**Background**

Switchboard builders need a pointer ammeter for alternating current, read from a few metres away on a cabinet door. It is fed by current transformers with a 5 A secondary. Loads include motor drives, so the waveform is often distorted. Builders want to stock one meter for all transformer ratios.

**Goals**

- Show the RMS value at 45 to 65 Hz, to class 1.5, with no auxiliary supply and a burden of at most 1 VA.
- Pointer tip path at least 55 mm long; pointer at most 2 mm above the scale.
- Overshoot at most 20% of the scale length.
- Zero adjustable from the front by at least 2 degrees either way, with the board live.
- The fitter changes the scale before mounting, without opening the front.
- Mounting from behind without tools.

**Constraints**

- Front 72 mm square; cut-out 68 mm square, +0.7/0, to IEC 61554. Panels 1 to 5 mm thick.
- At most 8 mm in front of the panel's face and 70 mm behind it. Meters stand side by side at 80 mm pitch.
- Mass at most 200 g.
- M4 screw connections for wires up to 4 mm², with a pull of 50 N. Live parts out of reach of a 12 mm test finger. Insulation test 2 kV.
- Fastenings withstand 0.5 N·m from the fitter's fingers.
- A stray field of 0.4 kA/m from nearby busbars changes the reading by at most 3%.
- Shocks of 15 g in transport; -10 to 55 °C; dust and damp cloths at the front.
- 50,000 a year, at a factory cost of at most 8 euros each.

## Design

**A long scale behind a small window**

The 72 mm front leaves a visible face 55 mm square once the frame and a sloping surround are taken off. With the pivot at the middle of the lower edge and a 90 degree sweep, the tip must stay about 2 mm inside each side. Its reach is then 25.5 / sin 45° = 36 mm, and its path 57 mm. That only just passes. I put the pivot toward the lower right corner instead, 15.5 mm right of and below the centre. The reach becomes 41 mm and the path 41 × π/2 = 64 mm.

The 8 mm limit in front decides the levels. I sink the scale's bed 2 mm behind the panel's face, and the bezel ends 7.3 mm in front, panel gasket included. A bed level with the panel would push the front to 9.3 mm.

A straight pointer running under its front bearing would need the 4.5 mm bearing screw in front of the scale, where only 4.2 mm is free below the glass. So the bearing goes behind the scale, and the pointer climbs past it on a crank through a notch. The pointer then runs 1.1 mm above the scale at its flanks and 1.4 mm at its flat tip.

**Reading RMS from 5 A**

A moving coil with a rectifier responds to the average, and is wrong on drive currents. An electronic converter needs a supply. Two irons magnetised alike by one coil repel with a torque that follows the current squared, so the pointer shows RMS and no moving part carries current.

I wind 40 turns of 1.4 mm copper: 200 ampere-turns. The mean turn is 20 mm across, so the wire is 2.5 m long and has 0.028 Ω cold; 25 × 0.028 = 0.7 W. Warm, with reactance, I expect about 0.9 VA. Wire of 1.2 mm would go past 1 VA.

The coil surrounds the spindle, which keeps the movement compact. Its shield reaches 13.8 mm from the axis and leaves under 2 mm to the case wall, so the pivot cannot move much further into the corner.

The hairspring is phosphor bronze, 0.4 × 0.05 mm and about 56 mm long. At 90 degrees it gives 110,000 × 4.17e-6 × 1.57 / 56 = 0.013 N·mm. Both irons are DC01 steel, to be annealed after forming. Nickel-iron would have less hysteresis, but the cost aim decides for steel. The fixed iron tapers from 17 to 7 mm, and the moving one is driven toward the narrow end. The bobbin turns 5 degrees each way in curved slots, which trims the full-scale torque.

The coil's field is roughly 200 / 0.0172 = 11.6 kA/m, so a stray 0.4 kA/m is at least 3.4% of it. That is over the limit, so a steel shield snaps round the winding.

**A rotor that must not ring, stick or bounce**

An eddy-current brake needs a magnet, which would bias the irons. I use air: a foil vane sweeps a closed chamber with about 0.3 mm of gap.

The force pulses at 90 to 130 Hz. The crank therefore tapers from a 3 mm foot to 0.8 mm, and the vane's arm has a stiffening lip. I estimate the lowest modes at 144 and 150 Hz. That is only a tenth above the pulses, so ringing is to be tested from 45 to 65 Hz; if it shows, crank or vane must be stiffened. Small wire coils slide on the arm's tail and side arms to balance the rotor.

The rotor weighs about 1 g, so 15 g puts 0.15 N on a pivot. Each sapphire jewel sits on a spring of 0.027 N: a rate of 0.068 N/mm, pressed in by 0.4 mm. At an axial knock it yields, and after about 0.2 mm the spindle's end lands on the brass lip.

**Zero and scale without opening the front**

A slotted button turns in a 5 mm hole in the glass, sealed by an O-ring. Its pin runs 1.1 mm off centre in the slot of a lever, 7.1 mm from the spindle. That swings the lever, and with it the hairspring's outer end, by asin(1.1 / 7.07) = 9 degrees each way. A spring washer holds the lever by friction.

A printed dial would need one meter per ratio. Instead an aluminium scale plate slides in through a slot in the top of the case. A 30 degree ramp on the backing dial leads it over the movement, and its notch opens downward to pass the pivot. A soft cover closes the slot.

**Two thumb screws behind the corners**

Thumb screws beside the body would need 33.5 + 12 = 45.5 mm from the centre; the 80 mm pitch allows 40. I put them behind the case, 27 mm out on both axes. The coil fills the lower right corner, so the clamps take the upper right and lower left. Each is an angle of glass-filled nylon that runs on the case's corner. With a friction factor of 0.3, 0.5 N·m on M4 gives 0.5 / (0.3 × 0.004), about 400 N. The screws run in heat-set brass inserts.

A drawn steel case 0.8 mm thick would weigh 106 g. With 22 g of glass and 35 g of copper, that leaves under 40 g for everything else. I choose flame-retardant PC-ABS with 1.5 mm walls, which also insulates.

The terminals are nickel-plated brass, each with a hexagon in a pocket inside the case that takes the screw's torque and the wire's pull. Wires leave upward through the terminal cover, so their bends cost no depth. Each terminal has one opening, 5.6 mm wide at its foot, in line with the wire beside the screw. It passes one wire of 4 mm², up to 4.8 mm over its insulation, but no ring lug. An opening of 9.6 mm, for two wires, would stop the test finger's 12 mm body, but not its rounded tip, which is 8 mm across and would touch the wire clamp 4.5 mm behind the cover's face.

**Making 50,000 a year**

Moulds pay at this volume. Case and terminal cover are PC-ABS; bezel, mask and dial are ABS; slot cover and panel gasket are TPE; frame and bobbin are glass-filled PBT, beside the warm coil. They ask for draft, even walls and catches that a slide can reach. Lever, arm, vane, pointer, moving iron and wire clamps come from progressive dies, with bend radii of at least one thickness. Bridge and lid are blanked and pierced in one stroke, so their holes keep their places. Bush and collets are turned; terminals and bearing screws are headed and thread rolled. Glass, jewels, pivots, O-ring, inserts, nuts and standard screws are bought.

**Assembly**

Jewels and springs go into their screws. The bobbin is wound, taped and fitted with iron and rear bearing, then screwed to the frame and shielded. The rotor is built in a jig and lowered in, and the lid and bridge close over it. The end play is set, the hairspring is soldered to its lever, and the dial slides under the pointer.

The terminals are soldered to the coil on the bench, away from plastic, and the movement is balanced and calibrated there. Movement and terminals enter the case together. Mask, window, gasket and bezel follow, then panel gasket, scale, slot cover, wire clamps, terminal cover and panel clamps.

**Check**

- Front and cut-out: met; 72 mm, and the body with its slot cover is 67.3 mm high.
- Panels: met; 1 to 6 mm, behind a panel gasket of 0.5 mm.
- Projection: met; 6.8 + 0.5 = 7.3 mm in front, panel gasket included, and 60.5 mm behind.
- Pitch: met; the clamps span 72 mm, and their play adds under 3 mm.
- Mass: met; 175 g.
- Tip path and pointer height: met; 64 mm, and 1.4 mm at most.
- RMS reading without a supply: met by principle. Class 1.5: to be tested. It depends on the anneal and on the steel's hysteresis.
- Burden: about 0.9 VA, close to the limit; to be tested up to 65 Hz.
- Overshoot: to be tested. The damper is light; I estimate 11 to 17%.
- Zero: met; 2 degrees are asked, and it gives 7 degrees up, but only 3 down, where the pointer meets its stop. The button is acetal and its slot blind, so a screwdriver touches no metal while the board is live.
- Scale change: met, with the meter out of the panel and the upper clamp backed off.
- Mounting without tools: met. Finger torque: missed. At 400 N I expect the skin at the scale slot's corner to reach yield; pliers would damage it. The case's wall must be thickened round that corner until 400 N stays well below yield; by how much has to be worked out, and it may cost some of the scale's width.
- M4 connections: met. Wire pull: the hexagon cannot pass its hole; the grip on the wire is to be tested.
- Test finger: met. Its tip, 8 mm broad, is a wedge of 37 degrees with a round of 2 mm. Resting on the case, it meets the tapering wire opening where that is 4.9 mm wide, and enters by 2 × (1 - sin 18.5°) + (2.45 - 2 × cos 18.5°) / tan 18.5° = 3.0 mm. That leaves 1.5 mm to the wire clamp, which the wire keeps square, and 0.7 mm to the nearest corner of the terminal nut. The wire's insulation must reach up to the clamp.
- 2 kV, stray field (I estimate 2.3%), 15 g and temperature: to be tested.
- Dust and damp: to be tested. The bezel's corners may lift 0.2 to 0.4 mm on the gasket, and at its four notches the flange is only 69.4 mm across. It overlaps the largest cut-out by 0.35 mm there, but the body can slip (68.7 - 67) / 2 = 0.85 mm aside, which would open a slit of 0.5 mm. So a panel gasket is glued behind the flange, and its four tabs fill the notches up to the bezel's back, as a flat one would hardly be pressed there. It is only 0.5 mm thick, so that the slot cover still slides out past it, and takes up little unevenness of the panel.
- Cost: not costed; parts and assembly must be priced against the 8 euros before release. Steel irons, moulded snaps and die-made rotor parts serve it.

The model below still has the thin slot corner, and I hold back its release for that.

design.py (build123d, millimetres) builds the pieces and their assembly, and ends with product, the parts list, where each made piece names the folder of its shop programs. Part 1 of 2:

FILE: design.py
"""Square moving-iron panel ammeter, 5 A AC, with a slide-in scale and a zero adjuster."""
from math import atan2, cos, degrees, radians, sin, tan

from build123d import *


# Levels along the spindle, from the back of the case's flange toward the reader
Z_CATCH, Z_GLASS, Z_BEZEL, Z_POINTER, Z_MASK, Z_DIAL, Z_SLOT = 2.7, 2.2, 1.5, -0.65, -1.8, -2.5, -3.4
Z_BEARING, Z_BRIDGE, Z_SPRING, Z_LID, Z_ARM, Z_FRAME, Z_IRON = -3.7, -6.5, -9.4, -11, -11.3, -20, -23.6

# Front
BEZEL, BEZEL_H, BEZEL_R, OPENING, OPENING_R = 72, 5.3, 2, 62.6, 1.6
FACE, TAB_W, TAB_H, TAB_T, TAB_X = 55, 14, 8, 0.9, 17.7
PIVOT, BUTTON, NOTCH_R = 15.5, 20.5, 3.6  # both axes lie on the diagonal, so far right of and below the centre
BUTTON_D, BUTTON_FACE, BUTTON_H, BUTTON_TURN = 8.8, 6.6, 2.2, -58
REACH, POINTER_W, POINTER_ROOT, TIP_W, TIP_L, SHOULDER_L = 41, 2, 2, 0.5, 4.7, 1.4
BUSH_D, BUSH_HEAD, DISH_D, BEARING_D, BEARING_SLOT, BEARING_TURN = 4, 1, 3.4, 2, 0.4, -14
RING_D, FORK_W, FORK_FROM, BRIDGE_EYE = 5.7, 4.8, 3.6, 6.6

# Walls, drafts, play of mouldings, and strip thicknesses
WALL, THIN, DRAFT, BODY_DRAFT, FIT, ROOT = 1.5, 1.2, 0.5, 1.5, 0.15, 0.3
POINTER_T, FOIL, ARM_T, FIXED_T, LEVER_T, IRON_T, SHEET, PLATE = 0.12, 0.15, 0.23, 0.3, 0.3, 0.38, 0.46, 0.76

# Behind the bezel
GLASS, GLASS_T, GLASS_HOLE, THROW, PIN_D = 66, 2, 5, 1.1, 1.5  # the throw swings the zero lever 9 degrees each way
GASKET_T, SQUEEZE, SEAL_BORE, CORD, GROOVE_D, GROOVE_W = 2, 0.65, 3.3, 1, 3.4, 1.25
MASK, DIAL, DIAL_T, WELL_D, WELL_H, GATE_ROOM = 63.6, 63.4, 1.2, 4.6, 2, 0.5
SCALE, SCALE_TOP, KEY_W, KEY_Y, RAMP_Y, RAMP_H, RAMP_ANGLE = 58, 30, 1, -9, 24, 3.4, 30

# Case: body and slot cover pass the 68 +0.7/0 cut-out of IEC 61554
BODY, DEPTH, RIM, RIM_H, LEDGE_PITCH, PANEL_SEAL = 67, 46, 69.4, Z_GLASS + GLASS_T, 36, 0.5
BARB, BARB_W, BARB_L, BARB_LAND, EYE_W, EYE_H = 0.6, 8, 1.5, 0.4, 8.6, 1.9
SLOT_L, SLOT_W, SLOT_R, SEAT_W, SEAT_Y, STRIP_L, STRIP_BEVEL = 59, 3.8, 1.2, 6, 32.9, 58.8, 45

# M4 terminals, for wires to 4 mm2, and their cover
TERMINAL_PITCH, TERMINAL_Y, TERMINAL_D, FINE_PITCH, THREAD_END, TERMINAL_GRIP = 18, 12, 8, 0.75, -1.2, 2.5
HEX_AF, HEX_H, NUT_H, PAD_H, TAG_D, TAG_L, TAG_SLOT = 11, 3, 2, 5, 4, 4, 2.5
SADDLE_W, SADDLE_LEG, WAVE_H, M4_PITCH, TAPPED, DRILLED = 9, 2.7, 0.5, 0.7, 8, 9.2
COVER_L, COVER_W, COVER_H, COVER_CATCH, LUG_T, RELEASE = 41, 18, 15, 10.5, 1.4, 1.2
LUG_X, TAG_END = COVER_L / 2 - THIN - FIT - LUG_T / 2, TERMINAL_GRIP + HEX_H + TAG_L
COVER_EYE, COVER_EYE_H = COVER_CATCH - 0.9, 2.5

# Corner clamps, for panels of 1 to 6 mm behind their gasket: fingers put 0.5 N m at most on a thumb screw, which gives 400 N
CLAMP_X, CLAMP_PLAY, CLAMP_TRAVEL, PANEL_MIN, TAKE_UP, THUMB_D, THUMB_H, THUMB_L = 27, 0.6, 8, 1, 0.5, 12, 3, 16
FOOT, TOE, LEG_W, LEG_DRAFT, LEG = 4, 3, 14, 2, DEPTH - PANEL_SEAL - PANEL_MIN + TAKE_UP
INSERT_HOLE, INSERT_L, SCREW_ROOM = 5.6, 8, 13  # heat-set inserts, 6.3 over the knurl, melt 0.35 a side into their holes

# Frame, with x along the bridge
POST_X, PEG_X, PEG_D, PILLAR_X, PILLAR_Y, LID_SCREW_X, LID_SCREW_Y = 16.5, 12, 1.5, 21, 8.5, 14, 25.3
BOSS_D, PILOT, CLEAR, PILOT_FRONT, PILOT_REAR = 5, 1.9, 2.4, 6.6, 5.6
CHAMBER_IN, CHAMBER_OUT, CHAMBER_END, AIR_GAP = 8.8, 26, 2.9, 0.3
SWEEP, OVERRUN, STOP_R, STOP_D = 90, 3, 10.5, 1.1

# Coil and irons: once trimmed, 1, 2, 3, 4 and 5 A turn the pointer 7, 30, 56, 78 and 90 degrees
BORE, TUBE_D, FLANGE_D, FRONT_FLANGE, REAR_FLANGE, WINDING, FLANGE_DRAFT = 12, 14.2, 26.8, 2.4, 2, 17.2, 0.1
WIRE, LAY, LAYERS, TURNS = 1.4, 1.47, 4, 10  # the lay is the thickest grade 1 wire of IEC 60317; 200 ampere-turns and 0.9 VA at 5 A, warm
WRAP_T, SLEEVE_D, EAR_WASHER = 0.18, 2, 0.3
FIXED_D, FIXED_ARC, FIXED_WIDE, FIXED_NARROW, FIXED_SLOPE = BORE - 0.12, 75, 17, 7, 2
MOVING_R, MOVING_L, WEB, WING, WING_ANGLE = 4.8, 14.5, 2.6, 1.8, 26
SEAM, SHIELD_SEAT, SHIELD_LIP = 1.2, 0.9, 0.4
FLOOR, COIL_D = FRONT_FLANGE + WINDING, TUBE_D + (2 * LAYERS - 1) * LAY + WIRE

# M2 sprung jewel bearings and zero lever
BEARING_L, REAR_THREAD, M2_PITCH, SLOT_DEPTH, NOSE_D, LIP, LIP_BORE = 4.5, 3.9, 0.4, 0.6, 1.5, 0.2, 0.8
JEWEL_D, JEWEL_L, VEE, END_PLAY, RECESS_D = 1, 0.8, 0.35, 0.07, 1.05
CUSHION_D, CUSHION_WIRE, CUSHION_L, CUSHION_FREE, CUSHION_COILS = 0.95, 0.08, 1.6, 2, 8  # 0.027 N as fitted, three times the rotor's weight
JOURNAL_D, SHANK_D, STAKE, STAKE_PLAY, RELIEF_D, RELIEF_H = 3.2, 2.8, 0.35, 0.05, 2.1, 0.3
WASHER_D, WASHER_BORE, WASHER_H, FORK_TO, ANCHOR_X, ANCHOR_W = 5.6, 3.4, 0.5, 9, 5.6, 1.2
Z_LEVER, BUSH_H = Z_BRIDGE + PLATE + WASHER_H, PLATE + WASHER_H + LEVER_T + BUSH_HEAD

# Rotor
SPINDLE_D, SPINDLE_L, PIVOT_D, PIVOT_L, PIVOT_OUT, POINT_L = 1, 30.4, 0.5, 3, 0.7, 0.45
COLLET_D, COLLET_L, SPIGOT_D, HUB_D = 2.4, 2.4, 1.8, 3.6
CRANK_R, CRANK_W, CRANK_LEAN, TAIL_W, TAIL_L, SIDE_W, SIDE_L, VANE_W, PADDLE_Y = 4.25, 0.8, 9, 1.2, 11.5, 0.9, 7.2, 2.7, -0.6
CRANK_FOOT, VANE_LIP, VANE_LIP_L = 3, 1.2, 6.8  # pointer and vane must ring above twice the highest mains frequency
TAIL_WEIGHT, SIDE_WEIGHT, TURN_GAP = (0.7, 1.18, 7), (0.4, 0.89, 5), 0.02  # wire, bore and turns of the balance weights
WEIGHT_R, SIDE_R = 5.6, 4.7  # where they balance the bare rotor; each is slid from there to suit the rotor as built and painted
SPRING_W, SPRING_T, SPRING_R, HALF_TURNS, SOLDER_ARC = 0.4, 0.05, 2.85, 8, 30  # 0.013 N mm at full scale
Z_POINT = Z_BEARING - BEARING_L + LIP + VEE - END_PLAY / 2
Z_MIDDLE = Z_POINT - PIVOT_OUT - SPINDLE_L / 2

AXLE = Pos(PIVOT, -PIVOT)
MOVEMENT = AXLE * Rot(0, 0, 45)
KNOB = Pos(BUTTON, -BUTTON) * Rot(0, 0, BUTTON_TURN)
PIN = (KNOB * Pos(THROW, 0)).position
LEVER = AXLE * Rot(0, 0, degrees(atan2(PIN.Y + PIVOT, PIN.X - PIVOT)))
POSTS = [Pos(s * POST_X, 0) for s in (1, -1)]
PILLARS = [Pos(s * PILLAR_X, PILLAR_Y) for s in (1, -1)]
LID_SCREWS = [Pos(s * LID_SCREW_X, LID_SCREW_Y) for s in (1, -1)]
BOSSES = (LID_SCREWS, Z_LID - Z_FRAME), (POSTS, Z_BRIDGE - Z_FRAME), (PILLARS, Z_DIAL - WELL_H - DIAL_T - Z_FRAME)
TERMINALS = [Pos(s * TERMINAL_PITCH / 2, TERMINAL_Y) for s in (1, -1)]
CLAMPS = [Rot(0, 0, a) * Pos(CLAMP_X, CLAMP_X) for a in (0, 180)]
SEAT = Pos(0, SEAT_Y, Z_SLOT) * Rot(-90, 0, 0)
BEHIND = Plane.XY.rotated((0, 180, 0))
UP = (Align.CENTER, Align.CENTER, Align.MIN)
OUTWARD = (Align.MIN, Align.CENTER)


def turned(*half_section):
    """A solid of revolution about z, from (radius, z) corners."""
    with BuildPart() as part:
        with BuildSketch(Plane.XZ):
            Polygon(*half_section, align=None)
        revolve(axis=Axis.Z)
    return part.part


def bent(thickness, *centre_line, inside=1):
    """The section of a strip, bent with an inside radius of so many thicknesses."""
    with BuildSketch() as section:
        with BuildLine():
            FilletPolyline(*centre_line, radius=(inside + 0.5) * thickness)
        trace(line_width=thickness)
    return section.sketch


def sector(inner, outer, margin):
    """The ring sector that the damping vane sweeps, longer by a margin at each end."""
    half = radians(SWEEP / 2 + OVERRUN)
    apex, x, y = -margin / sin(half), 2 * outer * sin(half), 2 * outer * cos(half)
    with BuildSketch() as plan:
        Circle(outer)
        Circle(inner, mode=Mode.SUBTRACT)
        Polygon((0, apex), (x, apex + y), (-x, apex + y), align=None, mode=Mode.INTERSECT)
    return plan.sketch


def pivot_slot(length):
    """The round-ended slot that runs from the spindle toward the corner."""
    with BuildSketch() as plan:
        with Locations(MOVEMENT * Pos(0, -length / 2)):
            SlotCenterToCenter(length, 2 * NOTCH_R, rotation=90)
    return plan.sketch


def case_outside(grow=0, corner=3.4):
    """The body behind the flange."""
    with BuildPart() as body:
        with BuildSketch(BEHIND):
            RectangleRounded(BODY + 2 * grow, BODY + 2 * grow, corner)
        extrude(amount=DEPTH, taper=BODY_DRAFT)
        fillet(body.edges().group_by(Axis.Z)[0], corner - 1.9)
    return body.part


def ramp(drop):
    """All that lies in front of the dial's bed and its ramp, or of a face so much further back."""
    start = RAMP_Y - drop * tan(radians(RAMP_ANGLE / 2))
    end = start + RAMP_H / tan(radians(RAMP_ANGLE))
    with BuildPart() as room:
        with BuildSketch(Plane.YZ):
            Polygon((-BEZEL, 1), (-BEZEL, -drop), (start, -drop), (end, -drop - RAMP_H), (BEZEL, -drop - RAMP_H), (BEZEL, 1), align=None)
        extrude(amount=BEZEL, both=True)
    return room.part


def scale_bed():
    """The room between the dial's rails. A step in the left one wedges the scale against the right one, and stops a scale that is back to front."""
    right, step, flare = SCALE / 2, KEY_W - SCALE / 2 - FIT, DIAL / 2 + 0.5
    left = foot = -SCALE / 2 - 2 * FIT
    with BuildPart() as bed:
        with BuildSketch(Plane.XY.offset(-RAMP_H)):
            Polygon((step, foot), (right, foot), (right, FACE / 2), (right + 0.7, flare), (left - 0.5, flare), (left, FACE / 2),
                    (left, KEY_Y + 2 * FIT), (step, KEY_Y - KEY_W + FIT), align=None)
        extrude(amount=RAMP_H + 1, taper=-DRAFT)
        add(ramp(0), mode=Mode.INTERSECT)
    return bed.part


def corner_boss():
    """The boss round an insert, which runs out into two walls of the case."""
    with BuildPart() as boss:
        with BuildSketch() as plan:
            with Locations((-INSERT_HOLE, -INSERT_HOLE)):
                Rectangle(2 * INSERT_HOLE, 2 * INSERT_HOLE, align=Align.MIN)
            fillet(plan.vertices().sort_by_distance((-BODY, -BODY, 0))[0], INSERT_HOLE)
        extrude(amount=SCREW_ROOM, taper=1)
    return boss.part


def wire_ways():
    """The two openings by which the wires enter the terminal cover, too narrow for a test finger's tip to reach live metal."""
    with BuildPart() as ways:
        with BuildSketch():
            with Locations((0, -COVER_W / 2)), GridLocations(TERMINAL_PITCH - 6.4, 0, 2, 1):  # in line with a wire on the inner side of each screw
                Rectangle(5.6, 5)
        extrude(amount=PAD_H + 7.5, taper=3)
    return ways.part


def barb_ways():
    """The notches in the case's flange, one behind each of the bezel's barbs."""
    with BuildPart() as ways:
        with BuildSketch():
            with PolarLocations(BEZEL / 2, 4):
                Rectangle(4, EYE_W)
        extrude(amount=Z_CATCH, taper=4)
    return ways.part


def make_bezel():  # its front has a fine grain, drawn smooth
    with BuildPart() as bezel:
        with BuildSketch():
            RectangleRounded(BEZEL, BEZEL, BEZEL_R)
        extrude(amount=BEZEL_H, taper=1)
        fillet(bezel.edges().group_by(Axis.Z)[-1], 0.6)
        with BuildSketch():
            RectangleRounded(RIM + 2 * FIT, RIM + 2 * FIT, 0.9)
        extrude(amount=RIM_H + GASKET_T - SQUEEZE - Z_BEZEL, taper=DRAFT, mode=Mode.SUBTRACT)
        fillet(bezel.edges(Select.LAST).group_by(Axis.Z)[-1], ROOT)
        with BuildSketch():
            RectangleRounded(OPENING, OPENING, OPENING_R)
        extrude(amount=BEZEL_H, mode=Mode.SUBTRACT)
        chamfer(bezel.faces().sort_by(Axis.Z)[-1].inner_wires()[0].edges(), 0.45)
        with Locations((0, 0, Z_CATCH - Z_BEZEL)), PolarLocations(RIM / 2, 4):  # windows for the case's barbs
            Box(4, EYE_W, EYE_H, align=UP, mode=Mode.SUBTRACT)
    return bezel.part


def make_gasket():  # it seals glass and rim to the bezel, and presses glass and mask onto the dial
    with BuildPart() as gasket:
        with BuildSketch():
            RectangleRounded(RIM - 0.2, RIM - 0.2, 1)
            RectangleRounded(OPENING + 0.6, OPENING + 0.6, OPENING_R + 0.3, mode=Mode.SUBTRACT)
        extrude(amount=GASKET_T)  # drawn at its free thickness, which the bezel squeezes by a third
    return gasket.part


def make_window():
    with BuildPart() as glass:
        Box(GLASS, GLASS, GLASS_T, align=UP)
        chamfer(glass.edges().filter_by(Axis.Z), 1)
        with Locations(KNOB):
            Hole(GLASS_HOLE / 2)
    return glass.part


def make_mask():
    height = Z_GLASS - Z_MASK
    with BuildPart() as mask:
        with BuildSketch():
            RectangleRounded(MASK, MASK, OPENING_R + 0.5)
        extrude(amount=height)
        chamfer(mask.edges().group_by(Axis.Z)[0], 1.6)  # room for the slot cover
        with BuildSketch(Plane.XY.offset(TAB_T)) as throat:
            RectangleRounded(FACE, FACE, 0.2)
        with BuildSketch(Plane.XY.offset(height)):
            RectangleRounded(OPENING, OPENING, OPENING_R)
        loft(mode=Mode.SUBTRACT)
        extrude(throat.sketch, amount=-height, mode=Mode.SUBTRACT)
        with BuildSketch():  # the tab covers the scale's notch
            with Locations((TAB_X, TAB_H - FACE / 2)):
                RectangleRounded(TAB_W, TAB_H + 2, 0.9, align=(Align.CENTER, Align.MAX))
            add(pivot_slot(6.5), mode=Mode.SUBTRACT)
        extrude(amount=TAB_T)
    return mask.part


def make_dial():
    with BuildPart() as dial:
        with BuildSketch(Plane.XY.offset(-DIAL_T)) as plan:
            with Locations((0, GATE_ROOM / 2)):  # the lower edge leaves room for the gate's mark
                RectangleRounded(DIAL, DIAL - GATE_ROOM, 2)
        extrude(amount=-RAMP_H, taper=BODY_DRAFT)
        add(ramp(DIAL_T), mode=Mode.INTERSECT)  # the ramp shuts off the movement, and leads the scale from the slot onto its bed
        extrude(plan.sketch, amount=DIAL_T + Z_MASK - Z_DIAL)
        add(scale_bed(), mode=Mode.SUBTRACT)
        extrude(pivot_slot(FACE / 2), amount=DIAL_T, both=True, mode=Mode.SUBTRACT)  # open at the corner, to pass under the pointer
        with Locations(MOVEMENT), Locations(*PILLARS):  # wells for two screws, under the scale
            add(turned((0, 0), (WELL_D / 2 + THIN, 0), (WELL_D / 2 + THIN - 0.1, -WELL_H - DIAL_T), (0, -WELL_H - DIAL_T)))
            CounterBoreHole(CLEAR / 2, WELL_D / 2, WELL_H)
    return dial.part


def make_scale():
    top, leg = SCALE_TOP - SHEET / 2, TAB_X + TAB_W / 2 - 1.2
    with BuildPart() as scale_plate:
        with BuildSketch(Plane.YZ):
            add(bent(SHEET, (-SCALE / 2, SHEET / 2), (top, SHEET / 2), (top, -2.4)))
        extrude(amount=SCALE / 2, both=True)
        with Locations((0, top, -2.4)):  # a small screwdriver goes in here and lifts the plate by its lip
            Box(12, 1, 2.2, mode=Mode.SUBTRACT)
        with BuildSketch():  # the notch opens downward
            with Locations((PIVOT - NOTCH_R, -PIVOT)):
                Polygon((0, 0), (0, -PIVOT), (PIVOT, -PIVOT), align=None)
            add(pivot_slot(FACE / 2))
            split(bisect_by=Plane.YZ.offset(leg), keep=Keep.BOTTOM)
            with Locations((-SCALE / 2, KEY_Y)):  # the left edge is set back, with a shoulder that sits on the dial's step
                Polygon((0, 0), (0, -SCALE), (KEY_W, -SCALE), (KEY_W, -KEY_W), align=None)
        extrude(amount=SHEET, mode=Mode.SUBTRACT)
        fillet(scale_plate.edges().filter_by(Axis.Z).group_by(Axis.Y)[0], 0.5)
    return scale_plate.part


def make_button():
    rim, land, groove, hook, catch = BUTTON_D / 2, GLASS_HOLE / 2 - 0.1, GROOVE_D / 2, GLASS_HOLE / 2 + 0.5, -GLASS_T - FIT
    with BuildPart() as button:
        with BuildSketch(Plane.XZ):  # two wings spring out behind the glass
            Polygon((0, 0), (0, -8), (rim, -8), (rim, catch), (hook - 0.8, catch), (1.2, -6.8), (0.6, -6.8), (0.6, 0), align=None)
            mirror(about=Plane.YZ)
        extrude(amount=0.8, both=True)
        add(turned((0, 0), (0, -8), (1.9, -8), (2.1, -6.8), (hook, catch - 0.4), (hook, 0)), mode=Mode.INTERSECT)  # round, like the hole that they pass
        add(turned((0, -1.75), (land - 0.2, -1.75), (land, -1.6), (land, -GROOVE_W), (groove, -GROOVE_W), (groove, 0),  # the O-ring's groove
                   (rim, 0), (rim, BUTTON_H / 2), (BUTTON_FACE / 2, BUTTON_H), (0, BUTTON_H)))
        with Locations((0, 0, BUTTON_H / 2)):
            Box(1.2, 5, BUTTON_H, align=UP, mode=Mode.SUBTRACT)
        with Locations((THROW, 0, Z_LEVER - Z_GLASS - GLASS_T)):  # eccentric pin
            add(turned((0, -1.1), (PIN_D / 2 - 0.3, -1.1), (PIN_D / 2, -0.7), (PIN_D / 2, 2), (0, 2)))
    return button.part

def make_case():
    inside, floor = BODY - 2 * WALL + 0.1, Plane.XY.offset(WALL - DEPTH)
    with BuildPart() as case:
        add(case_outside())
        with BuildSketch():  # the flange bears on the panel gasket
            RectangleRounded(BEZEL - 0.4, BEZEL - 0.4, BEZEL_R)
        extrude(amount=THIN)
        add(barb_ways(), mode=Mode.SUBTRACT)
        with BuildSketch():
            RectangleRounded(RIM, RIM, 1)
        extrude(amount=RIM_H)
        with BuildSketch(Plane.XY.offset(Z_GLASS - FIT)):  # the glass lies on the mask, just clear of this step
            RectangleRounded(GLASS + 0.6, GLASS + 0.6, 0.5)
        extrude(amount=RIM_H, mode=Mode.SUBTRACT)
        with BuildPart(mode=Mode.SUBTRACT) as room:
            with BuildSketch(BEHIND.offset(-Z_GLASS)):
                RectangleRounded(inside, inside, 2)
            extrude(amount=Z_GLASS + DEPTH - WALL, taper=BODY_DRAFT)
            fillet(room.edges().group_by(Axis.Z)[0], 2 * ROOT)
            with Locations(floor), Locations(*CLAMPS):
                add(corner_boss(), mode=Mode.SUBTRACT)
        with Locations((0, -inside / 2, Z_GLASS)):  # room for the mask's gate mark
            Box(5, 0.8, 2 * Z_GLASS - 0.2, mode=Mode.SUBTRACT)
        with BuildSketch(floor):  # ledges under the dial
            with GridLocations(inside - 1.6, LEDGE_PITCH, 2, 2):
                Rectangle(2.2, 1.6)
        extrude(amount=DEPTH - WALL + Z_DIAL - DIAL_T, taper=DRAFT)
        with Locations(MOVEMENT), Locations(*PILLARS):  # hollow pillars: the movement is screwed on from behind
            add(turned((0, -DEPTH), (4.7, -DEPTH), (4.2, Z_FRAME), (0, Z_FRAME)))
            add(turned((0, -DEPTH), (3.2, -DEPTH), (2.7, Z_FRAME - WALL), (CLEAR / 2, Z_FRAME - WALL), (CLEAR / 2, Z_FRAME), (0, Z_FRAME)), mode=Mode.SUBTRACT)
        with Locations((0, 0, -DEPTH)):
            with Locations(*TERMINALS):
                Cone(HEX_AF / 2 + 2.5, HEX_AF / 2 + 2.4, TERMINAL_GRIP + HEX_H, align=UP)
                Cylinder(TERMINAL_D / 2 + FIT, TERMINAL_GRIP, align=UP, mode=Mode.SUBTRACT)
            with Locations(*CLAMPS):
                Cone(INSERT_HOLE / 2, INSERT_HOLE / 2 - 0.12, SCREW_ROOM, align=UP, mode=Mode.SUBTRACT)
        with BuildSketch(Plane.XY.offset(TERMINAL_GRIP - DEPTH)):  # each terminal's hexagon sits in a pocket, and takes the torque of its screw
            with Locations(*TERMINALS):
                RegularPolygon(HEX_AF / 2 + 0.1, 6, major_radius=False, rotation=90)
        extrude(amount=HEX_H, taper=-DRAFT, mode=Mode.SUBTRACT)
        chamfer(case.edges(Select.LAST).group_by(Axis.Z)[-1], 0.5)
        roots = case.faces().filter_by(Plane.XY).sort_by_distance(floor.origin)[0].inner_wires()
        fillet(roots.edges(), 2 * ROOT)
        with BuildSketch(SEAT):  # scale slot, well rounded: the upper clamp's pull runs past its end
            RectangleRounded(SLOT_L, SLOT_W, SLOT_R)
        extrude(amount=WALL, both=True, mode=Mode.SUBTRACT)
        with Locations(SEAT):  # the seat of its cover is open at both corners
            Box(BODY, SEAT_W, WALL, align=UP, mode=Mode.SUBTRACT)
        with BuildSketch(BEHIND.offset(DEPTH)):  # lugs for the terminal cover
            with Locations((0, TERMINAL_Y)), GridLocations(2 * LUG_X, 0, 2, 1):
                RectangleRounded(LUG_T, COVER_W - 2 * (THIN + FIT), 0.4)
        extrude(amount=COVER_CATCH + BARB_L, taper=DRAFT)
        barbs = [(p, RIM / 2, Z_CATCH, 1, 0) for p in (Plane.XZ, Plane.YZ)]  # the bezel's are square; the cover's slope both ways, and let go at a pull
        for plane, x, z, way, slope in barbs + [(Plane.XZ.offset(-TERMINAL_Y), LUG_X + LUG_T / 2, -DEPTH - COVER_CATCH, -1, RELEASE)]:
            with BuildSketch(plane):
                Polygon((x - 0.2, z + slope), (x + BARB, z), (x + BARB, z + way * BARB_LAND), (x - 0.2, z + way * BARB_L), align=None)
                mirror(about=Plane.YZ)
            extrude(amount=BARB_W / 2, both=True)
    return case.part


def make_panel_gasket():  # its tabs fill the notches in the case's flange, up to the bezel's back
    with BuildPart() as gasket:
        with BuildSketch():
            RectangleRounded(BEZEL - 0.4, BEZEL - 0.4, BEZEL_R)
            RectangleRounded(BODY + 0.4, BODY + 0.4, 3.4, mode=Mode.SUBTRACT)
        extrude(amount=-PANEL_SEAL)
        with BuildSketch():
            with PolarLocations((BEZEL - 0.4 + RIM) / 4, 4):
                Rectangle((BEZEL - 0.4 - RIM) / 2, EYE_W - 0.3)
        extrude(amount=Z_BEZEL)
    return gasket.part


def make_slot_cover():
    half, nose, fin = SLOT_W / 2, -2.2, SCALE_TOP - SEAT_Y - 0.25
    with BuildPart() as cover:
        with BuildSketch(Plane.YZ):  # a flange in front of the case's wall, a bead behind it
            Polygon((0, nose), (half - 0.3, nose), (half + 0.35, -1.4), (half, -1.05), (half, 0), (half + 0.9, 0), (half + 0.9, 0.9), (0, 0.9), align=None)
            mirror(about=Plane.YZ)
            Polygon((-1.2, nose), (0.2, fin), (0.6, fin + 0.4), (-0.2, nose), align=None)  # a soft fin, drawn free, presses the scale home
        extrude(amount=SLOT_L, both=True)
        for s in 1, -1:  # the ends overhang, so that a fingernail slides along the seat and under them
            split(bisect_by=Plane((s * STRIP_L / 2, 0, 0), z_dir=(-s, 0, tan(radians(STRIP_BEVEL)))))
    return cover.part


def make_terminal():
    with BuildPart() as terminal:
        add(turned((0, -TAG_END), (TAG_D / 2, -TAG_END), (TAG_D / 2, -TERMINAL_GRIP), (TERMINAL_D / 2, -TERMINAL_GRIP),  # the shank is M8 x 0.75
                   (TERMINAL_D / 2, PAD_H - 0.3), (TERMINAL_D / 2 - 0.3, PAD_H), (0, PAD_H)))
        with BuildSketch(Plane.XY.offset(-TERMINAL_GRIP)):
            RegularPolygon(HEX_AF / 2, 6, major_radius=False)
        extrude(amount=-HEX_H)
        with Locations((0, 0, -TAG_END)):  # the coil's end lies in this fork
            Box(TAG_D, WIRE + 0.1, TAG_SLOT, align=UP, mode=Mode.SUBTRACT)
        with Locations((0, 0, PAD_H)):  # M4, blind
            Hole(2, TAPPED)
            Hole(2 - M4_PITCH / 2, DRILLED)
    return terminal.part


def make_nut():
    with BuildPart() as nut:
        with BuildSketch():
            RegularPolygon(HEX_AF / 2, 6, major_radius=False)
            Circle(TERMINAL_D / 2, mode=Mode.SUBTRACT)
        extrude(amount=NUT_H)
    return nut.part


def make_wire_clamp():  # its legs reach down past the terminal's end, and keep a wire from squeezing out
    leg = (SADDLE_W + PLATE) / 2
    with BuildPart() as saddle:
        with BuildSketch(Plane.XZ):
            add(bent(PLATE, (-leg, -SADDLE_LEG), (-leg, PLATE / 2), (leg, PLATE / 2), (leg, -SADDLE_LEG)))
        extrude(amount=SADDLE_W / 2, both=True)
        Hole(2.15)
    return saddle.part


def make_terminal_cover():
    with BuildPart() as cover:
        with BuildSketch():
            RectangleRounded(COVER_L, COVER_W, THIN + 0.5)
        extrude(amount=COVER_H, taper=DRAFT)
        fillet(cover.edges().group_by(Axis.Z)[-1], THIN)
        with BuildSketch():
            RectangleRounded(COVER_L - 2 * THIN, COVER_W - 2 * THIN, 0.5)
        extrude(amount=COVER_H - THIN, taper=DRAFT, mode=Mode.SUBTRACT)
        fillet(cover.edges(Select.LAST).group_by(Axis.Z)[-1], ROOT)
        add(wire_ways(), mode=Mode.SUBTRACT)
        with Locations((0, 0, COVER_EYE)):
            Box(COVER_L, EYE_W, COVER_EYE_H, align=UP, mode=Mode.SUBTRACT)
    return cover.part


def make_clamp():  # an angle, which runs on the case's corner
    with BuildPart() as clamp:
        with BuildSketch() as plan:
            Polygon((CLAMP_X, CLAMP_X), (-LEG_W, CLAMP_X), (-LEG_W, TOE), (TOE, -LEG_W), (CLAMP_X, -LEG_W), align=None)
        extrude(amount=LEG, taper=LEG_DRAFT)  # the leg pushes on the back of the panel, to both sides of the screw
        extrude(plan.sketch, amount=-FOOT, taper=1)
        with BuildSketch(Plane.XY.offset(LEG)):
            with Locations((-CLAMP_X, -CLAMP_X)):
                RectangleRounded(BEZEL, BEZEL, 4)
        extrude(amount=-LEG - FOOT, taper=BODY_DRAFT, mode=Mode.INTERSECT)
        fillet(clamp.faces().sort_by(Axis.Z)[0].edges().filter_by(lambda edge: max(edge.center()) > THUMB_D / 2), 2)
        with Locations((-CLAMP_X, -CLAMP_X, DEPTH)):
            add(case_outside(CLAMP_PLAY, 2.9), mode=Mode.SUBTRACT)
        Hole(2.25)
    return clamp.part


def make_frame():
    deck, lid = Plane.XY.offset(WALL), Z_LID - Z_FRAME - WALL
    with BuildPart() as frame:
        with BuildSketch() as plate:
            Polygon((0, -10), (11, -10), (25, 4), (25, 21), (17, 29), (0, 29), align=None)
            mirror(about=Plane.YZ)
            fillet(plate.vertices(), 3)
            Circle(TUBE_D / 2 + 0.05, mode=Mode.SUBTRACT)
        extrude(amount=WALL)
        plate_edges = frame.edges()
        with BuildSketch(deck):  # damper chamber
            add(sector(CHAMBER_IN - THIN, CHAMBER_OUT + THIN, CHAMBER_END + THIN))
        extrude(amount=lid, taper=DRAFT)
        with BuildSketch(BEHIND.offset(-WALL - lid)):
            add(sector(CHAMBER_IN - 0.05, CHAMBER_OUT + 0.05, CHAMBER_END))
        extrude(amount=lid, taper=DRAFT, mode=Mode.SUBTRACT)
        with BuildSketch(deck.offset(lid)):  # the vane's arm passes over the inner wall
            add(sector(BORE / 2, CHAMBER_IN + 1, CHAMBER_END - 0.1))
        extrude(amount=-FOIL - 2 * AIR_GAP, mode=Mode.SUBTRACT)
        with BuildSketch(deck):  # ribs under the bridge's pegs
            with GridLocations(POST_X + PEG_X, 0, 2, 1):
                SlotCenterToCenter(POST_X - PEG_X, 2.2)
        extrude(amount=Z_BRIDGE - Z_FRAME - WALL, taper=DRAFT)
        with Locations((0, 0, Z_BRIDGE - Z_FRAME)), GridLocations(2 * PEG_X, 0, 2, 1):
            add(turned((0, 0), (PEG_D / 2, 0), (PEG_D / 2, 0.9), (PEG_D / 2 - 0.3, 1.3), (0, 1.3)))
        for places, height in BOSSES:
            with BuildSketch(deck):
                with Locations(*places):
                    Circle(BOSS_D / 2)
            extrude(amount=height - WALL, taper=DRAFT)
            with Locations(*places), Locations((0, 0, height - PILOT_FRONT)):
                Cone(PILOT / 2 - 0.07, PILOT / 2, PILOT_FRONT, align=UP, mode=Mode.SUBTRACT)
        with Locations(*POSTS, *PILLARS):  # all pilot holes are blind: a web parts the screws near the coil from bridge and scale
            Cone(PILOT / 2, PILOT / 2 - 0.07, PILOT_REAR, align=UP, mode=Mode.SUBTRACT)
        with BuildSketch(deck):  # springy fingers stop the tail beyond each end of the scale
            with Locations(*[Rot(0, 0, s * (SWEEP / 2 + OVERRUN)) * Pos(s * (TAIL_W + STOP_D - 0.1) / 2, -STOP_R) for s in (1, -1)]):
                Circle(STOP_D / 2)
        extrude(amount=lid + 0.7, taper=DRAFT)
        fillet(frame.edges().group_by(Axis.Z).group(WALL) - plate_edges, ROOT)
    return frame.part


def make_lid():
    with BuildPart() as lid:
        with BuildSketch() as plan:
            add(sector(CHAMBER_IN - THIN, CHAMBER_OUT + 6.5, CHAMBER_END + THIN))
            fillet(plan.vertices(), 0.8)
            with Locations(*LID_SCREWS):
                Circle(CLEAR / 2, mode=Mode.SUBTRACT)
        extrude(amount=SHEET)
    return lid.part


def make_bobbin():
    tube, flange, seat, back, end = TUBE_D / 2, FLANGE_D / 2, -FLOOR - SHIELD_SEAT, -FLOOR - REAR_FLANGE, -FLOOR - REAR_THREAD
    with BuildPart() as bobbin:
        with BuildSketch():  # ears: turning the bobbin in their slots trims the full-scale torque by 12% each way
            RectangleRounded(2 * POST_X + 4.8, 8.8, 4)
            with BuildLine(mode=Mode.PRIVATE) as arcs:
                for middle in 0, 180:
                    CenterArc((0, 0), POST_X, middle - 5, 10)
            for arc in arcs.edges():
                SlotArc(arc, CLEAR, mode=Mode.SUBTRACT)
        extrude(amount=-WALL)
        add(turned((0, WALL), (tube - 0.3, WALL), (tube, WALL - 0.3), (tube, 0), (flange, 0), (flange, FLANGE_DRAFT - FRONT_FLANGE),
                   (tube, -FRONT_FLANGE), (tube, -FLOOR), (flange, -FLOOR - FLANGE_DRAFT), (flange, seat),
                   (flange + SHIELD_LIP, seat), (flange + SHIELD_LIP, seat - 0.2), (flange - 0.3, back),  # the shield snaps over this lip
                   (BOSS_D / 2, back), (BOSS_D / 2, end), (0, end)))
        fillet(bobbin.faces().filter_by(GeomType.CYLINDER).sort_by(SortBy.AREA)[-1].edges().filter_by(GeomType.CIRCLE), ROOT)
        add(turned((0, WALL), (BORE / 2 + 0.18, WALL), (BORE / 2, -FLOOR), (0, -FLOOR)), mode=Mode.SUBTRACT)
        Hole(BEARING_D / 2)  # M2
        with BuildSketch(Plane.XY.offset(-FLOOR)):  # two keys hold the fixed iron like an arch
            with Locations(Pos(BORE / 2 + 0.2, 0.7), Rot(0, 0, -FIXED_ARC) * Pos(BORE / 2 + 0.2, -0.7)):
                Rectangle(THIN, THIN)
        extrude(amount=6, taper=DRAFT)
        with Locations((0, tube + 0.05, -FLOOR)):  # way out for both ends of the coil
            Box(SLEEVE_D + 0.3, flange, 2 * REAR_FLANGE, align=(Align.CENTER, Align.MIN, Align.CENTER), mode=Mode.SUBTRACT)
    return bobbin.part


def make_coil():
    span = (TURNS + 0.5) * LAY
    with BuildPart() as coil:
        with BuildSketch(Plane.XZ):
            with Locations((TUBE_D / 2, (span + LAY) / 2)):
                with Locations([((n + 0.5) * LAY, 0) for n in range(LAYERS)]):  # each layer of enamelled wire as one sleeve
                    SlotCenterToCenter(span, WIRE, rotation=90)
                with Locations([(n * LAY, -span / 2 * (-1) ** n) for n in range(1, LAYERS)]):  # the turns that climb to the next layer
                    Circle(WIRE / 2)
        revolve(axis=Axis.Z)
    return coil.part


def make_shield():
    with BuildPart() as shield:
        with BuildSketch():
            Circle(FLANGE_D / 2 + IRON_T)
            Circle(FLANGE_D / 2, mode=Mode.SUBTRACT)
            Rectangle(FLANGE_D, SEAM, align=OUTWARD, mode=Mode.SUBTRACT)
        extrude(amount=FLOOR + SHIELD_SEAT - WALL - 2 * FIT)
    return shield.part


def make_fixed_iron():  # the moving iron is driven out past its tapered end
    with BuildPart() as form:
        Cylinder(FIXED_D / 2, FIXED_WIDE, FIXED_ARC, align=None)
        split(bisect_by=Plane((0, 0, FIXED_NARROW), z_dir=(0, FIXED_SLOPE, -1)))
    with BuildPart() as iron:
        thicken(form.faces().filter_by(GeomType.CYLINDER), -FIXED_T)
    return iron.part


def make_bridge():
    with BuildPart() as bridge:
        with BuildSketch() as plan:
            Ellipse(BRIDGE_EYE / 2, WASHER_D / 2)
            Rectangle(2 * PEG_X, 2.4)  # waisted for the pointer's crank
            with GridLocations(2 * PEG_X, 0, 2, 1):
                SlotCenterToCenter(2 * (POST_X - PEG_X) + 1, 5.4)
            fillet(plan.vertices().filter_by_position(Axis.Y, -1.3, 1.3).filter_by(lambda v: abs(v.Y) > 1), 0.4)
            Circle((SHANK_D + STAKE_PLAY) / 2, mode=Mode.SUBTRACT)
            with Locations(*POSTS):
                Circle(CLEAR / 2, mode=Mode.SUBTRACT)
            with Locations((PEG_X, 0)):
                Circle(PEG_D / 2 + 0.05, mode=Mode.SUBTRACT)
            with Locations((-PEG_X, 0)):
                SlotCenterToCenter(0.5, PEG_D + 0.1, mode=Mode.SUBTRACT)
        extrude(amount=PLATE)
    return bridge.part


def make_bush():
    bore, relief, shank, journal, head = BEARING_D / 2, RELIEF_D / 2, SHANK_D / 2, JOURNAL_D / 2, BUSH_D / 2  # the bore is M2
    under = BUSH_H - BUSH_HEAD
    with BuildPart() as bush:
        add(turned((bore, RELIEF_H), (relief, RELIEF_H), (relief, 0), (shank, 0), (shank, PLATE), (journal, PLATE), (journal, under),
                   (head, under), (head, BUSH_H), (DISH_D / 2, BUSH_H), (bore, BUSH_H - 0.4)))
        add(make_ring(RELIEF_D, SHANK_D + 2 * STAKE, relief - shank))  # the tail, bored clear of the thread, is rolled outward behind the bridge
    return bush.part


def make_spring_washer():  # bowed
    half = WASHER_D / 2
    with BuildPart() as washer:
        with BuildSketch(Plane.XZ):
            with BuildLine():
                ThreePointArc((-half - 0.05, FOIL / 2 - 0.01), (0, WASHER_H - FOIL / 2), (half + 0.05, FOIL / 2 - 0.01))
            trace(line_width=FOIL)
        extrude(amount=WASHER_D, both=True)
        Cylinder(half, 2, mode=Mode.INTERSECT)
        Hole(WASHER_BORE / 2)
    return washer.part


def make_lever():
    tab = -SPRING_R - LEVER_T / 2
    with BuildPart() as lever:
        with BuildSketch() as plan:
            Circle(RING_D / 2)
            with Locations(((FORK_FROM + FORK_TO) / 2, 0)):
                SlotCenterToCenter(FORK_TO - FORK_FROM, FORK_W)
            fillet(plan.vertices().filter_by_position(Axis.X, 1, RING_D / 2), 0.5)
            Circle(JOURNAL_D / 2 + 0.05, mode=Mode.SUBTRACT)
            with Locations(((FORK_FROM + FORK_TO) / 2 + 0.2, 0)):
                SlotCenterToCenter(FORK_TO - FORK_FROM - 0.4, PIN_D + 0.15, mode=Mode.SUBTRACT)
        extrude(amount=LEVER_T)
        with BuildSketch(Plane.YZ.offset(ANCHOR_X)):  # anchor of the hairspring
            add(bent(LEVER_T, (-FORK_W / 4, LEVER_T / 2), (tab, LEVER_T / 2), (tab, Z_SPRING - Z_LEVER - 0.1)))
        extrude(amount=ANCHOR_W / 2, both=True)
    return lever.part


def make_bearing_screw():
    r, nose, seat = BEARING_D / 2, NOSE_D / 2, LIP - BEARING_L
    with BuildPart() as screw:
        add(turned((0, 0), (r - 0.15, 0), (r, -0.15), (r, seat + r - nose), (nose, seat), (nose, -BEARING_L), (0, -BEARING_L)))
        Box(BEARING_D, BEARING_SLOT, 2 * SLOT_DEPTH, mode=Mode.SUBTRACT)
        with Locations((0, 0, seat)):  # the jewel slides in this recess, and its spring presses it against a peened lip
            Cylinder(RECESS_D / 2, JEWEL_L + CUSHION_L, align=UP, mode=Mode.SUBTRACT)
            Cylinder(LIP_BORE / 2, 2 * LIP, mode=Mode.SUBTRACT)
    return screw.part


def make_jewel():
    return turned((0, VEE), (VEE, 0), (JEWEL_D / 2, 0), (JEWEL_D / 2, JEWEL_L), (0, JEWEL_L))


def make_jewel_spring():  # at a knock it yields, until the spindle's end or the pivot's shank lands on the screw's lip
    return make_ring(CUSHION_D - 2 * CUSHION_WIRE, CUSHION_D, CUSHION_L)


def make_spindle():  # a light, non-magnetic tube
    with BuildPart() as spindle:
        Cylinder(SPINDLE_D / 2, SPINDLE_L)
        Hole(PIVOT_D / 2)
    return spindle.part


def make_pivot():
    # its point is polished to R0.05 and the jewel's vee to R0.12, both drawn sharp
    return turned((0, 0), (0, -PIVOT_L), (PIVOT_D / 2, -PIVOT_L), (PIVOT_D / 2, -POINT_L))


def make_collet():
    with BuildPart() as collet:
        Cylinder(COLLET_D / 2, COLLET_L, align=UP)
        with Locations((0, 0, -IRON_T - STAKE)):
            Cylinder(SPIGOT_D / 2, IRON_T + STAKE, align=UP)
            Cylinder(SPIGOT_D / 2 + STAKE, STAKE, align=UP)  # staked over
        Hole(SPINDLE_D / 2)  # as crimped
    return collet.part


def make_moving_iron():
    x, y = MOVING_R - WING * sin(radians(WING_ANGLE)), WEB / 2 + WING * cos(radians(WING_ANGLE))
    with BuildPart() as iron:
        Cylinder(HUB_D / 2, IRON_T, align=UP)
        with BuildSketch(Plane.XZ):
            add(bent(IRON_T, (0, IRON_T / 2), (MOVING_R, IRON_T / 2), (MOVING_R, -MOVING_L)))
        extrude(amount=0.9, both=True)
        with BuildSketch(Plane.XY.offset(-MOVING_L)):  # two wings follow the bore
            add(bent(IRON_T, (x, -y), (MOVING_R, -WEB / 2), (MOVING_R, WEB / 2), (x, y)))
        extrude(amount=MOVING_L - 1, dir=(0, 0, 1))
        Hole((SPIGOT_D + STAKE_PLAY) / 2)
    return iron.part

def make_arm():
    top = Z_POINTER - Z_ARM - ARM_T / 2
    knee = top * tan(radians(CRANK_LEAN)) - CRANK_R
    with BuildPart() as arm:
        with BuildSketch(Plane.XZ):  # the crank leans inward, outside the zero lever and inside dial and scale
            add(bent(ARM_T, (0, ARM_T / 2), (-CRANK_R, ARM_T / 2), (knee, top), (knee - 5.5, top), inside=2))
        extrude(amount=CRANK_FOOT / 2, both=True)
        with BuildSketch(Plane.YZ):  # it tapers between its bends, from a stiff foot to the width of the pointer's ridge
            Polygon((0, 0), (CRANK_FOOT / 2, 0), (CRANK_FOOT / 2, 1), (CRANK_W / 2, top - 1), (CRANK_W / 2, top + 1), (0, top + 1), align=None)
            mirror(about=Plane.YZ)
        extrude(amount=REACH, both=True, mode=Mode.INTERSECT)
        with BuildSketch() as plan:
            Circle(HUB_D / 2)
            Rectangle(TAIL_L, TAIL_W, align=OUTWARD)
            Rectangle(SIDE_W, 2 * SIDE_L)  # tail and side arms carry the balance weights
            fillet(plan.vertices(), 0.2)
        extrude(amount=ARM_T)
        Hole((SPIGOT_D + STAKE_PLAY) / 2)
    return arm.part


def make_vane():
    root, tip, lip = CHAMBER_IN + AIR_GAP, CHAMBER_OUT - AIR_GAP - 0.1, VANE_W + PADDLE_Y + 1.5 * FOIL
    paddle, foot = PADDLE_Y - 1.5 * FOIL, Z_FRAME + WALL + AIR_GAP + 1.5 * FOIL - Z_ARM
    with BuildPart() as vane:
        with BuildSketch():
            Circle(VANE_W + PADDLE_Y)
            with Locations((0, PADDLE_Y)):  # arm and paddle balance about the centre line
                Rectangle(tip, VANE_W, align=Align.MIN)
        extrude(amount=FOIL)
        with BuildSketch(Plane.YZ.offset(root)):  # a channel, whose flanges lengthen the air's way round it
            add(bent(FOIL, (1, FOIL / 2), (paddle, FOIL / 2), (paddle, foot), (VANE_W + PADDLE_Y, foot)))
        extrude(amount=tip - root, dir=(1, 0, 0))
        with BuildSketch(Plane.YZ):  # a lip stiffens the arm, and ends short of the chamber's inner wall
            add(bent(FOIL, (1, FOIL / 2), (lip, FOIL / 2), (lip, -VANE_LIP)))
        extrude(amount=VANE_LIP_L, dir=(1, 0, 0))
        Hole((SPIGOT_D + STAKE_PLAY) / 2)
    return vane.part


def make_pointer():
    neck, shoulder, ridge = REACH - TIP_L, REACH - TIP_L - SHOULDER_L, CRANK_W / 2 + 0.1
    with BuildPart() as form:
        with BuildSketch(Plane.YZ.offset(POINTER_ROOT)):  # sloping flanks stiffen the foil
            add(bent(POINTER_T, (0.04 - POINTER_W / 2, -0.2), (-ridge, POINTER_T / 2), (ridge, POINTER_T / 2), (POINTER_W / 2 - 0.04, -0.2)))
        extrude(amount=REACH, dir=(1, 0, 0))
        with BuildSketch():
            Polygon((0, 0), (REACH, 0), (REACH, TIP_W / 2), (neck, TIP_W / 2), (2 * shoulder - neck, POINTER_W - TIP_W / 2), (0, POINTER_W), align=None)
            mirror(about=Plane.XZ)
        extrude(amount=1, both=True, mode=Mode.INTERSECT)
    with BuildPart() as pointer:
        thicken(form.faces().filter_by(lambda face: face.normal_at().Z < -0.7), -POINTER_T)
    return pointer.part


def make_weight(wire, bore, turns):  # a wire coil, tight on the corners of its arm, so that it stays where it is slid
    pitch = wire + TURN_GAP
    with BuildPart() as weight:
        with BuildLine():
            path = Helix(pitch, turns * pitch, (bore + wire) / 2, center=(0, 0, -turns * pitch / 2))
        with BuildSketch(Plane(path @ 0, z_dir=path % 0)):
            Circle(wire / 2)
        sweep(is_frenet=True)
    return weight.part


def spring_radii():
    """Where the hairspring crosses the y axis, from the collet outward."""
    first, last = (COLLET_D + SPRING_T) / 2, SPRING_R - SPRING_T / 2
    return [first + (last - first) * n / HALF_TURNS for n in range(HALF_TURNS + 1)]


def make_hairspring():  # it winds tighter as the pointer rises
    ends = [(0, -r * (-1) ** n) for n, r in enumerate(spring_radii())]
    with BuildPart() as spring:
        with BuildSketch():
            with BuildLine():
                JernArc(ends[0], (-1, 0), (ends[1][1] - ends[0][1]) / 2, -SOLDER_ARC)  # soldered to the front collet
                for start, end in zip(ends, ends[1:]):
                    TangentArc(start, end, tangent=(-start[1], 0))
                PolarLine(ends[-1], ANCHOR_X + ANCHOR_W / 2, 0)  # soldered to the zero lever's anchor
            trace(line_width=SPRING_T)
        extrude(amount=SPRING_W, dir=(0, 0, 1))
    return spring.part


def make_screw(d, length, head_d, head_h, point=0.4, tip=0.8):
    """A pan head screw with a cross recess."""
    with BuildPart() as screw:
        add(turned((0, -length), (tip * d / 2, -length), (d / 2, point - length), (d / 2, 0), (head_d / 2, 0), (head_d / 2, head_h), (0, head_h)))
        fillet(screw.edges().filter_by(GeomType.CIRCLE).sort_by(Axis.Z)[-1], head_h / 2)
        with Locations((0, 0, head_h)), PolarLocations(0, 2, angular_range=180):
            Box(d, d / 5, head_h, mode=Mode.SUBTRACT)
    return screw.part


def make_thumb_screw():  # M4, drawn without its knurl
    with BuildPart() as screw:
        Cylinder(THUMB_D / 2, THUMB_H, align=UP)
        with Locations((0, 0, -THUMB_L)):
            Cylinder(2, THUMB_L, align=UP)
        rims = screw.edges().filter_by(GeomType.CIRCLE)
        chamfer(rims.group_by(Edge.radius)[-1] + rims.group_by(Axis.Z)[0], 0.4)
    return screw.part


def make_ring(bore, outside, height):
    """A washer, a threaded insert or a sleeve."""
    return turned((bore / 2, 0), (outside / 2, 0), (outside / 2, height), (bore / 2, height))


if __name__ == "__main__":
    PANEL, FLIP = Pos(0, 0, BEZEL / 2) * Rot(90, 0, 0), Rot(180, 0, 0)
    FRONT, REAR, TOP = [0, -1, 0], [0, 1, 0], [0, 0, 1]

    def at(z, place=Pos()):
        return PANEL * Pos(0, 0, z) * place

    def point(z, place):
        return list(at(z, place).position)

    terminal, clamp, collet, bearing_screw, jewel = make_terminal(), make_clamp(), make_collet(), make_bearing_screw(), make_jewel()
    tapping, terminal_screw, clamp_screw = make_screw(2.2, 6.5, 4.2, 1.8, 1.8, 0.2), make_screw(4, 8, 8, 3.1), make_thumb_screw()
    nut, wire_clamp, jewel_spring, pivot, side_weight = make_nut(), make_wire_clamp(), make_jewel_spring(), make_pivot(), make_weight(*SIDE_WEIGHT)
    washer, ear_washer = make_ring(4.3, 9, WAVE_H), make_ring(2.5, 5, EAR_WASHER)  # spring washers, drawn as pressed flat
    insert = make_ring(4, INSERT_HOLE, -INSERT_L)  # drawn without its knurl, which lies in the plastic
    spindle_ends = [at(Z_MIDDLE, AXLE * Rot(0, 0, BEARING_TURN) * way) for way in (Pos(), FLIP)]
    bearings = [p * Pos(0, 0, Z_BEARING - Z_MIDDLE) for p in spindle_ends]

    assembly = Compound(children=[
        at(0) * make_case(),  # Case-1
        at(Z_BEZEL) * make_bezel(),  # Bezel-1
        at(RIM_H) * make_gasket(),  # Gasket-1
        at(Z_GLASS) * make_window(),  # Window-1
        at(Z_MASK) * make_mask(),  # Mask-1
        at(Z_DIAL) * make_dial(),  # Backing dial-1
        at(Z_DIAL) * make_scale(),  # Scale plate-1
        at(Z_GLASS + GLASS_T, KNOB) * make_button(),  # Zero button-1
        at(Z_GLASS + GLASS_T - GROOVE_W / 2, KNOB) * Torus((SEAL_BORE + CORD) / 2, CORD / 2),  # Button seal-1
        at(0, SEAT) * make_slot_cover(),  # Slot cover-1
        at(0) * make_panel_gasket(),  # Panel gasket-1
        *[at(-DEPTH, p * Rot(0, 0, 90) * FLIP) * terminal for p in TERMINALS],  # Terminal
        *[at(-DEPTH, p * FLIP) * nut for p in TERMINALS],  # Terminal nut
        *[at(-DEPTH - PAD_H, p * FLIP) * wire_clamp for p in TERMINALS],  # Wire clamp
        *[at(-DEPTH - PAD_H - PLATE, p * FLIP) * washer for p in TERMINALS],  # Terminal washer
        *[at(-DEPTH - PAD_H - PLATE - WAVE_H, p * FLIP) * terminal_screw for p in TERMINALS],  # Terminal screw
        at(-DEPTH, Pos(0, TERMINAL_Y) * FLIP) * make_terminal_cover(),  # Terminal cover-1
        *[at(-DEPTH, p * FLIP) * insert for p in CLAMPS],  # Insert
        *[at(-DEPTH, p) * clamp for p in CLAMPS],  # Panel clamp
        *[at(-DEPTH - FOOT, p * FLIP) * clamp_screw for p in CLAMPS],  # Clamp screw
        at(Z_FRAME, MOVEMENT) * make_frame(),  # Frame-1
        at(Z_LID, MOVEMENT) * make_lid(),  # Damper lid-1
        at(Z_FRAME, MOVEMENT) * make_bobbin(),  # Bobbin-1
        at(Z_FRAME - FLOOR, MOVEMENT * Rot(0, 0, 90)) * make_coil(),  # Coil-1
        at(Z_FRAME - FLOOR, MOVEMENT) * make_ring(COIL_D, COIL_D + 2 * WRAP_T, WINDING),  # Coil wrap-1
        at(Z_FRAME - FLOOR - SHIELD_SEAT, MOVEMENT * Rot(0, 0, -90)) * make_shield(),  # Shield-1
        at(Z_FRAME - FLOOR, MOVEMENT * Rot(0, 0, -FIXED_ARC)) * make_fixed_iron(),  # Fixed iron-1
        at(Z_BRIDGE, MOVEMENT) * make_bridge(),  # Bridge-1
        at(Z_BRIDGE, MOVEMENT) * make_bush(),  # Bush-1
        at(Z_BRIDGE + PLATE, MOVEMENT) * make_spring_washer(),  # Spring washer-1
        at(Z_LEVER, LEVER) * make_lever(),  # Zero lever-1
        *[p * bearing_screw for p in bearings],  # Bearing screw
        *[p * Pos(0, 0, LIP - BEARING_L) * jewel for p in bearings],  # Jewel
        *[p * Pos(0, 0, LIP + JEWEL_L - BEARING_L) * jewel_spring for p in bearings],  # Jewel spring
        at(Z_MIDDLE, AXLE) * make_spindle(),  # Spindle-1
        *[p * Pos(0, 0, Z_POINT - Z_MIDDLE) * pivot for p in spindle_ends],  # Pivot
        *[at(z, AXLE) * collet for z in (Z_ARM + ARM_T, Z_IRON + IRON_T)],  # Collet
        at(Z_IRON, AXLE) * make_moving_iron(),  # Moving iron-1
        at(Z_ARM, AXLE) * make_arm(),  # Pointer arm-1
        at(Z_ARM - FOIL, AXLE * Rot(0, 0, 180)) * make_vane(),  # Damping vane-1
        at(Z_POINTER, AXLE * Rot(0, 0, 180)) * make_pointer(),  # Pointer-1
        at(Z_ARM + ARM_T / 2, AXLE * Pos(WEIGHT_R, 0) * Rot(0, 90, 0)) * make_weight(*TAIL_WEIGHT),  # Balance weight-1
        *[at(Z_ARM + ARM_T / 2, AXLE * Rot(0, 0, a) * Pos(0, SIDE_R) * Rot(90, 0, 0)) * side_weight for a in (0, 180)],  # Side weight
        at(Z_SPRING, LEVER) * make_hairspring(),  # Hairspring-1
        *[at(Z_FRAME - WALL, MOVEMENT * p * FLIP) * ear_washer for p in POSTS],  # Bobbin washer
        *[at(Z_FRAME - WALL - EAR_WASHER, MOVEMENT * p * FLIP) * tapping for p in POSTS],  # Tapping screw
        *[at(Z_FRAME - WALL, MOVEMENT * p * FLIP) * tapping for p in PILLARS],  # Tapping screw
        *[at(Z_LID + SHEET, MOVEMENT * p) * tapping for p in LID_SCREWS],  # Tapping screw
        *[at(Z_BRIDGE + PLATE, MOVEMENT * p) * tapping for p in POSTS],  # Tapping screw
        *[at(Z_DIAL - WELL_H, MOVEMENT * p) * tapping for p in PILLARS],  # Tapping screw
    ])

    def made(folder, material, finish, **more):
        return {"folder": folder, "material": material, "finish": finish, **more}

    def thread(male, d, pitch, start, end):
        return [{"male": male, "d": d, "pitch": pitch, "from": [0, 0, start], "to": [0, 0, end]}]

    def put(way, travel, *copies):
        return {"put": list(copies), "from": way, "travel": travel}

    def lead(radius, bend, way, post):
        """One end of the coil, in a glass-fibre sleeve, soldered into its terminal's fork."""
        fork = TAG_END - TAG_SLOT + WIRE / 2 - DEPTH
        return {"d": SLEEVE_D, "finish": "white plastic", "through": [
            ["case", point(Z_FRAME - FLOOR, MOVEMENT * Pos(0, radius)), REAR],
            ["case", point(Z_FRAME - FLOOR - REAR_FLANGE - 1.4, bend), way],
            ["case", point(fork, post * Pos(0, -8)), TOP],
            ["case", point(fork, post * Pos(0, -TAG_D / 2)), TOP]]}

    def backed_off(n):
        return {f"clamp screw {n}": -360 * CLAMP_TRAVEL / M4_PITCH}

    LUGS_IN = {"lug 1": 4.6, "lug 2": 4.6}  # a pull on the cover cams them in
    SLOT_FREE = {**backed_off(1), "clamp 1": CLAMP_TRAVEL}
    product = {
        "name": "Moving-iron panel meter 72 x 72",
        "yearly": 50000,
        "pieces": {
            "Case": made("case", "PC-ABS V0", "black plastic"),
            "Bezel": made("bezel", "ABS", "#14151a plastic"),
            "Gasket": made("gasket", "foam", "black rubber"),  # closed-cell EPDM
            "Window": {"bought": "drilled glass pane 66 x 66 x 2", "material": "glass", "finish": "clear", "grams": 22},  # thickness within 0.1
            "Mask": made("mask", "ABS", "#f3f3f7 plastic"),
            "Backing dial": made("dial", "ABS", "#f3f3f7 plastic"),
            "Scale plate": made("scale", "aluminium 5052-H32", "#e2e6f0 paint"),
            "Zero button": made("button", "acetal (POM)", "#14151a plastic"),
            "Button seal": {"bought": "ORING 3.3x1"},  # NBR, fitted dry and squeezed a fifth: it seals the hole, and brakes the button with 10 N mm
            "Slot cover": made("slot_cover", "TPE", "black plastic"),
            "Panel gasket": made("panel_gasket", "TPE", "black rubber"),
            "Terminal": made("terminal", "brass C260", "nickel",
                             threads=thread(False, 4, M4_PITCH, PAD_H, PAD_H - TAPPED) + thread(True, TERMINAL_D, FINE_PITCH, PAD_H, THREAD_END)),
            "Terminal nut": {"bought": "panel nut M8x0.75, 11 AF x 2", "material": "brass", "finish": "nickel", "grams": 0.9,
                             "threads": thread(False, TERMINAL_D, FINE_PITCH, 0, NUT_H)},
            "Wire clamp": made("wire_clamp", "steel DC01", "zinc steel"),
            "Terminal washer": {"bought": "DIN137 M4"},

            "Terminal screw": {"bought": "ISO7045 M4x8"},
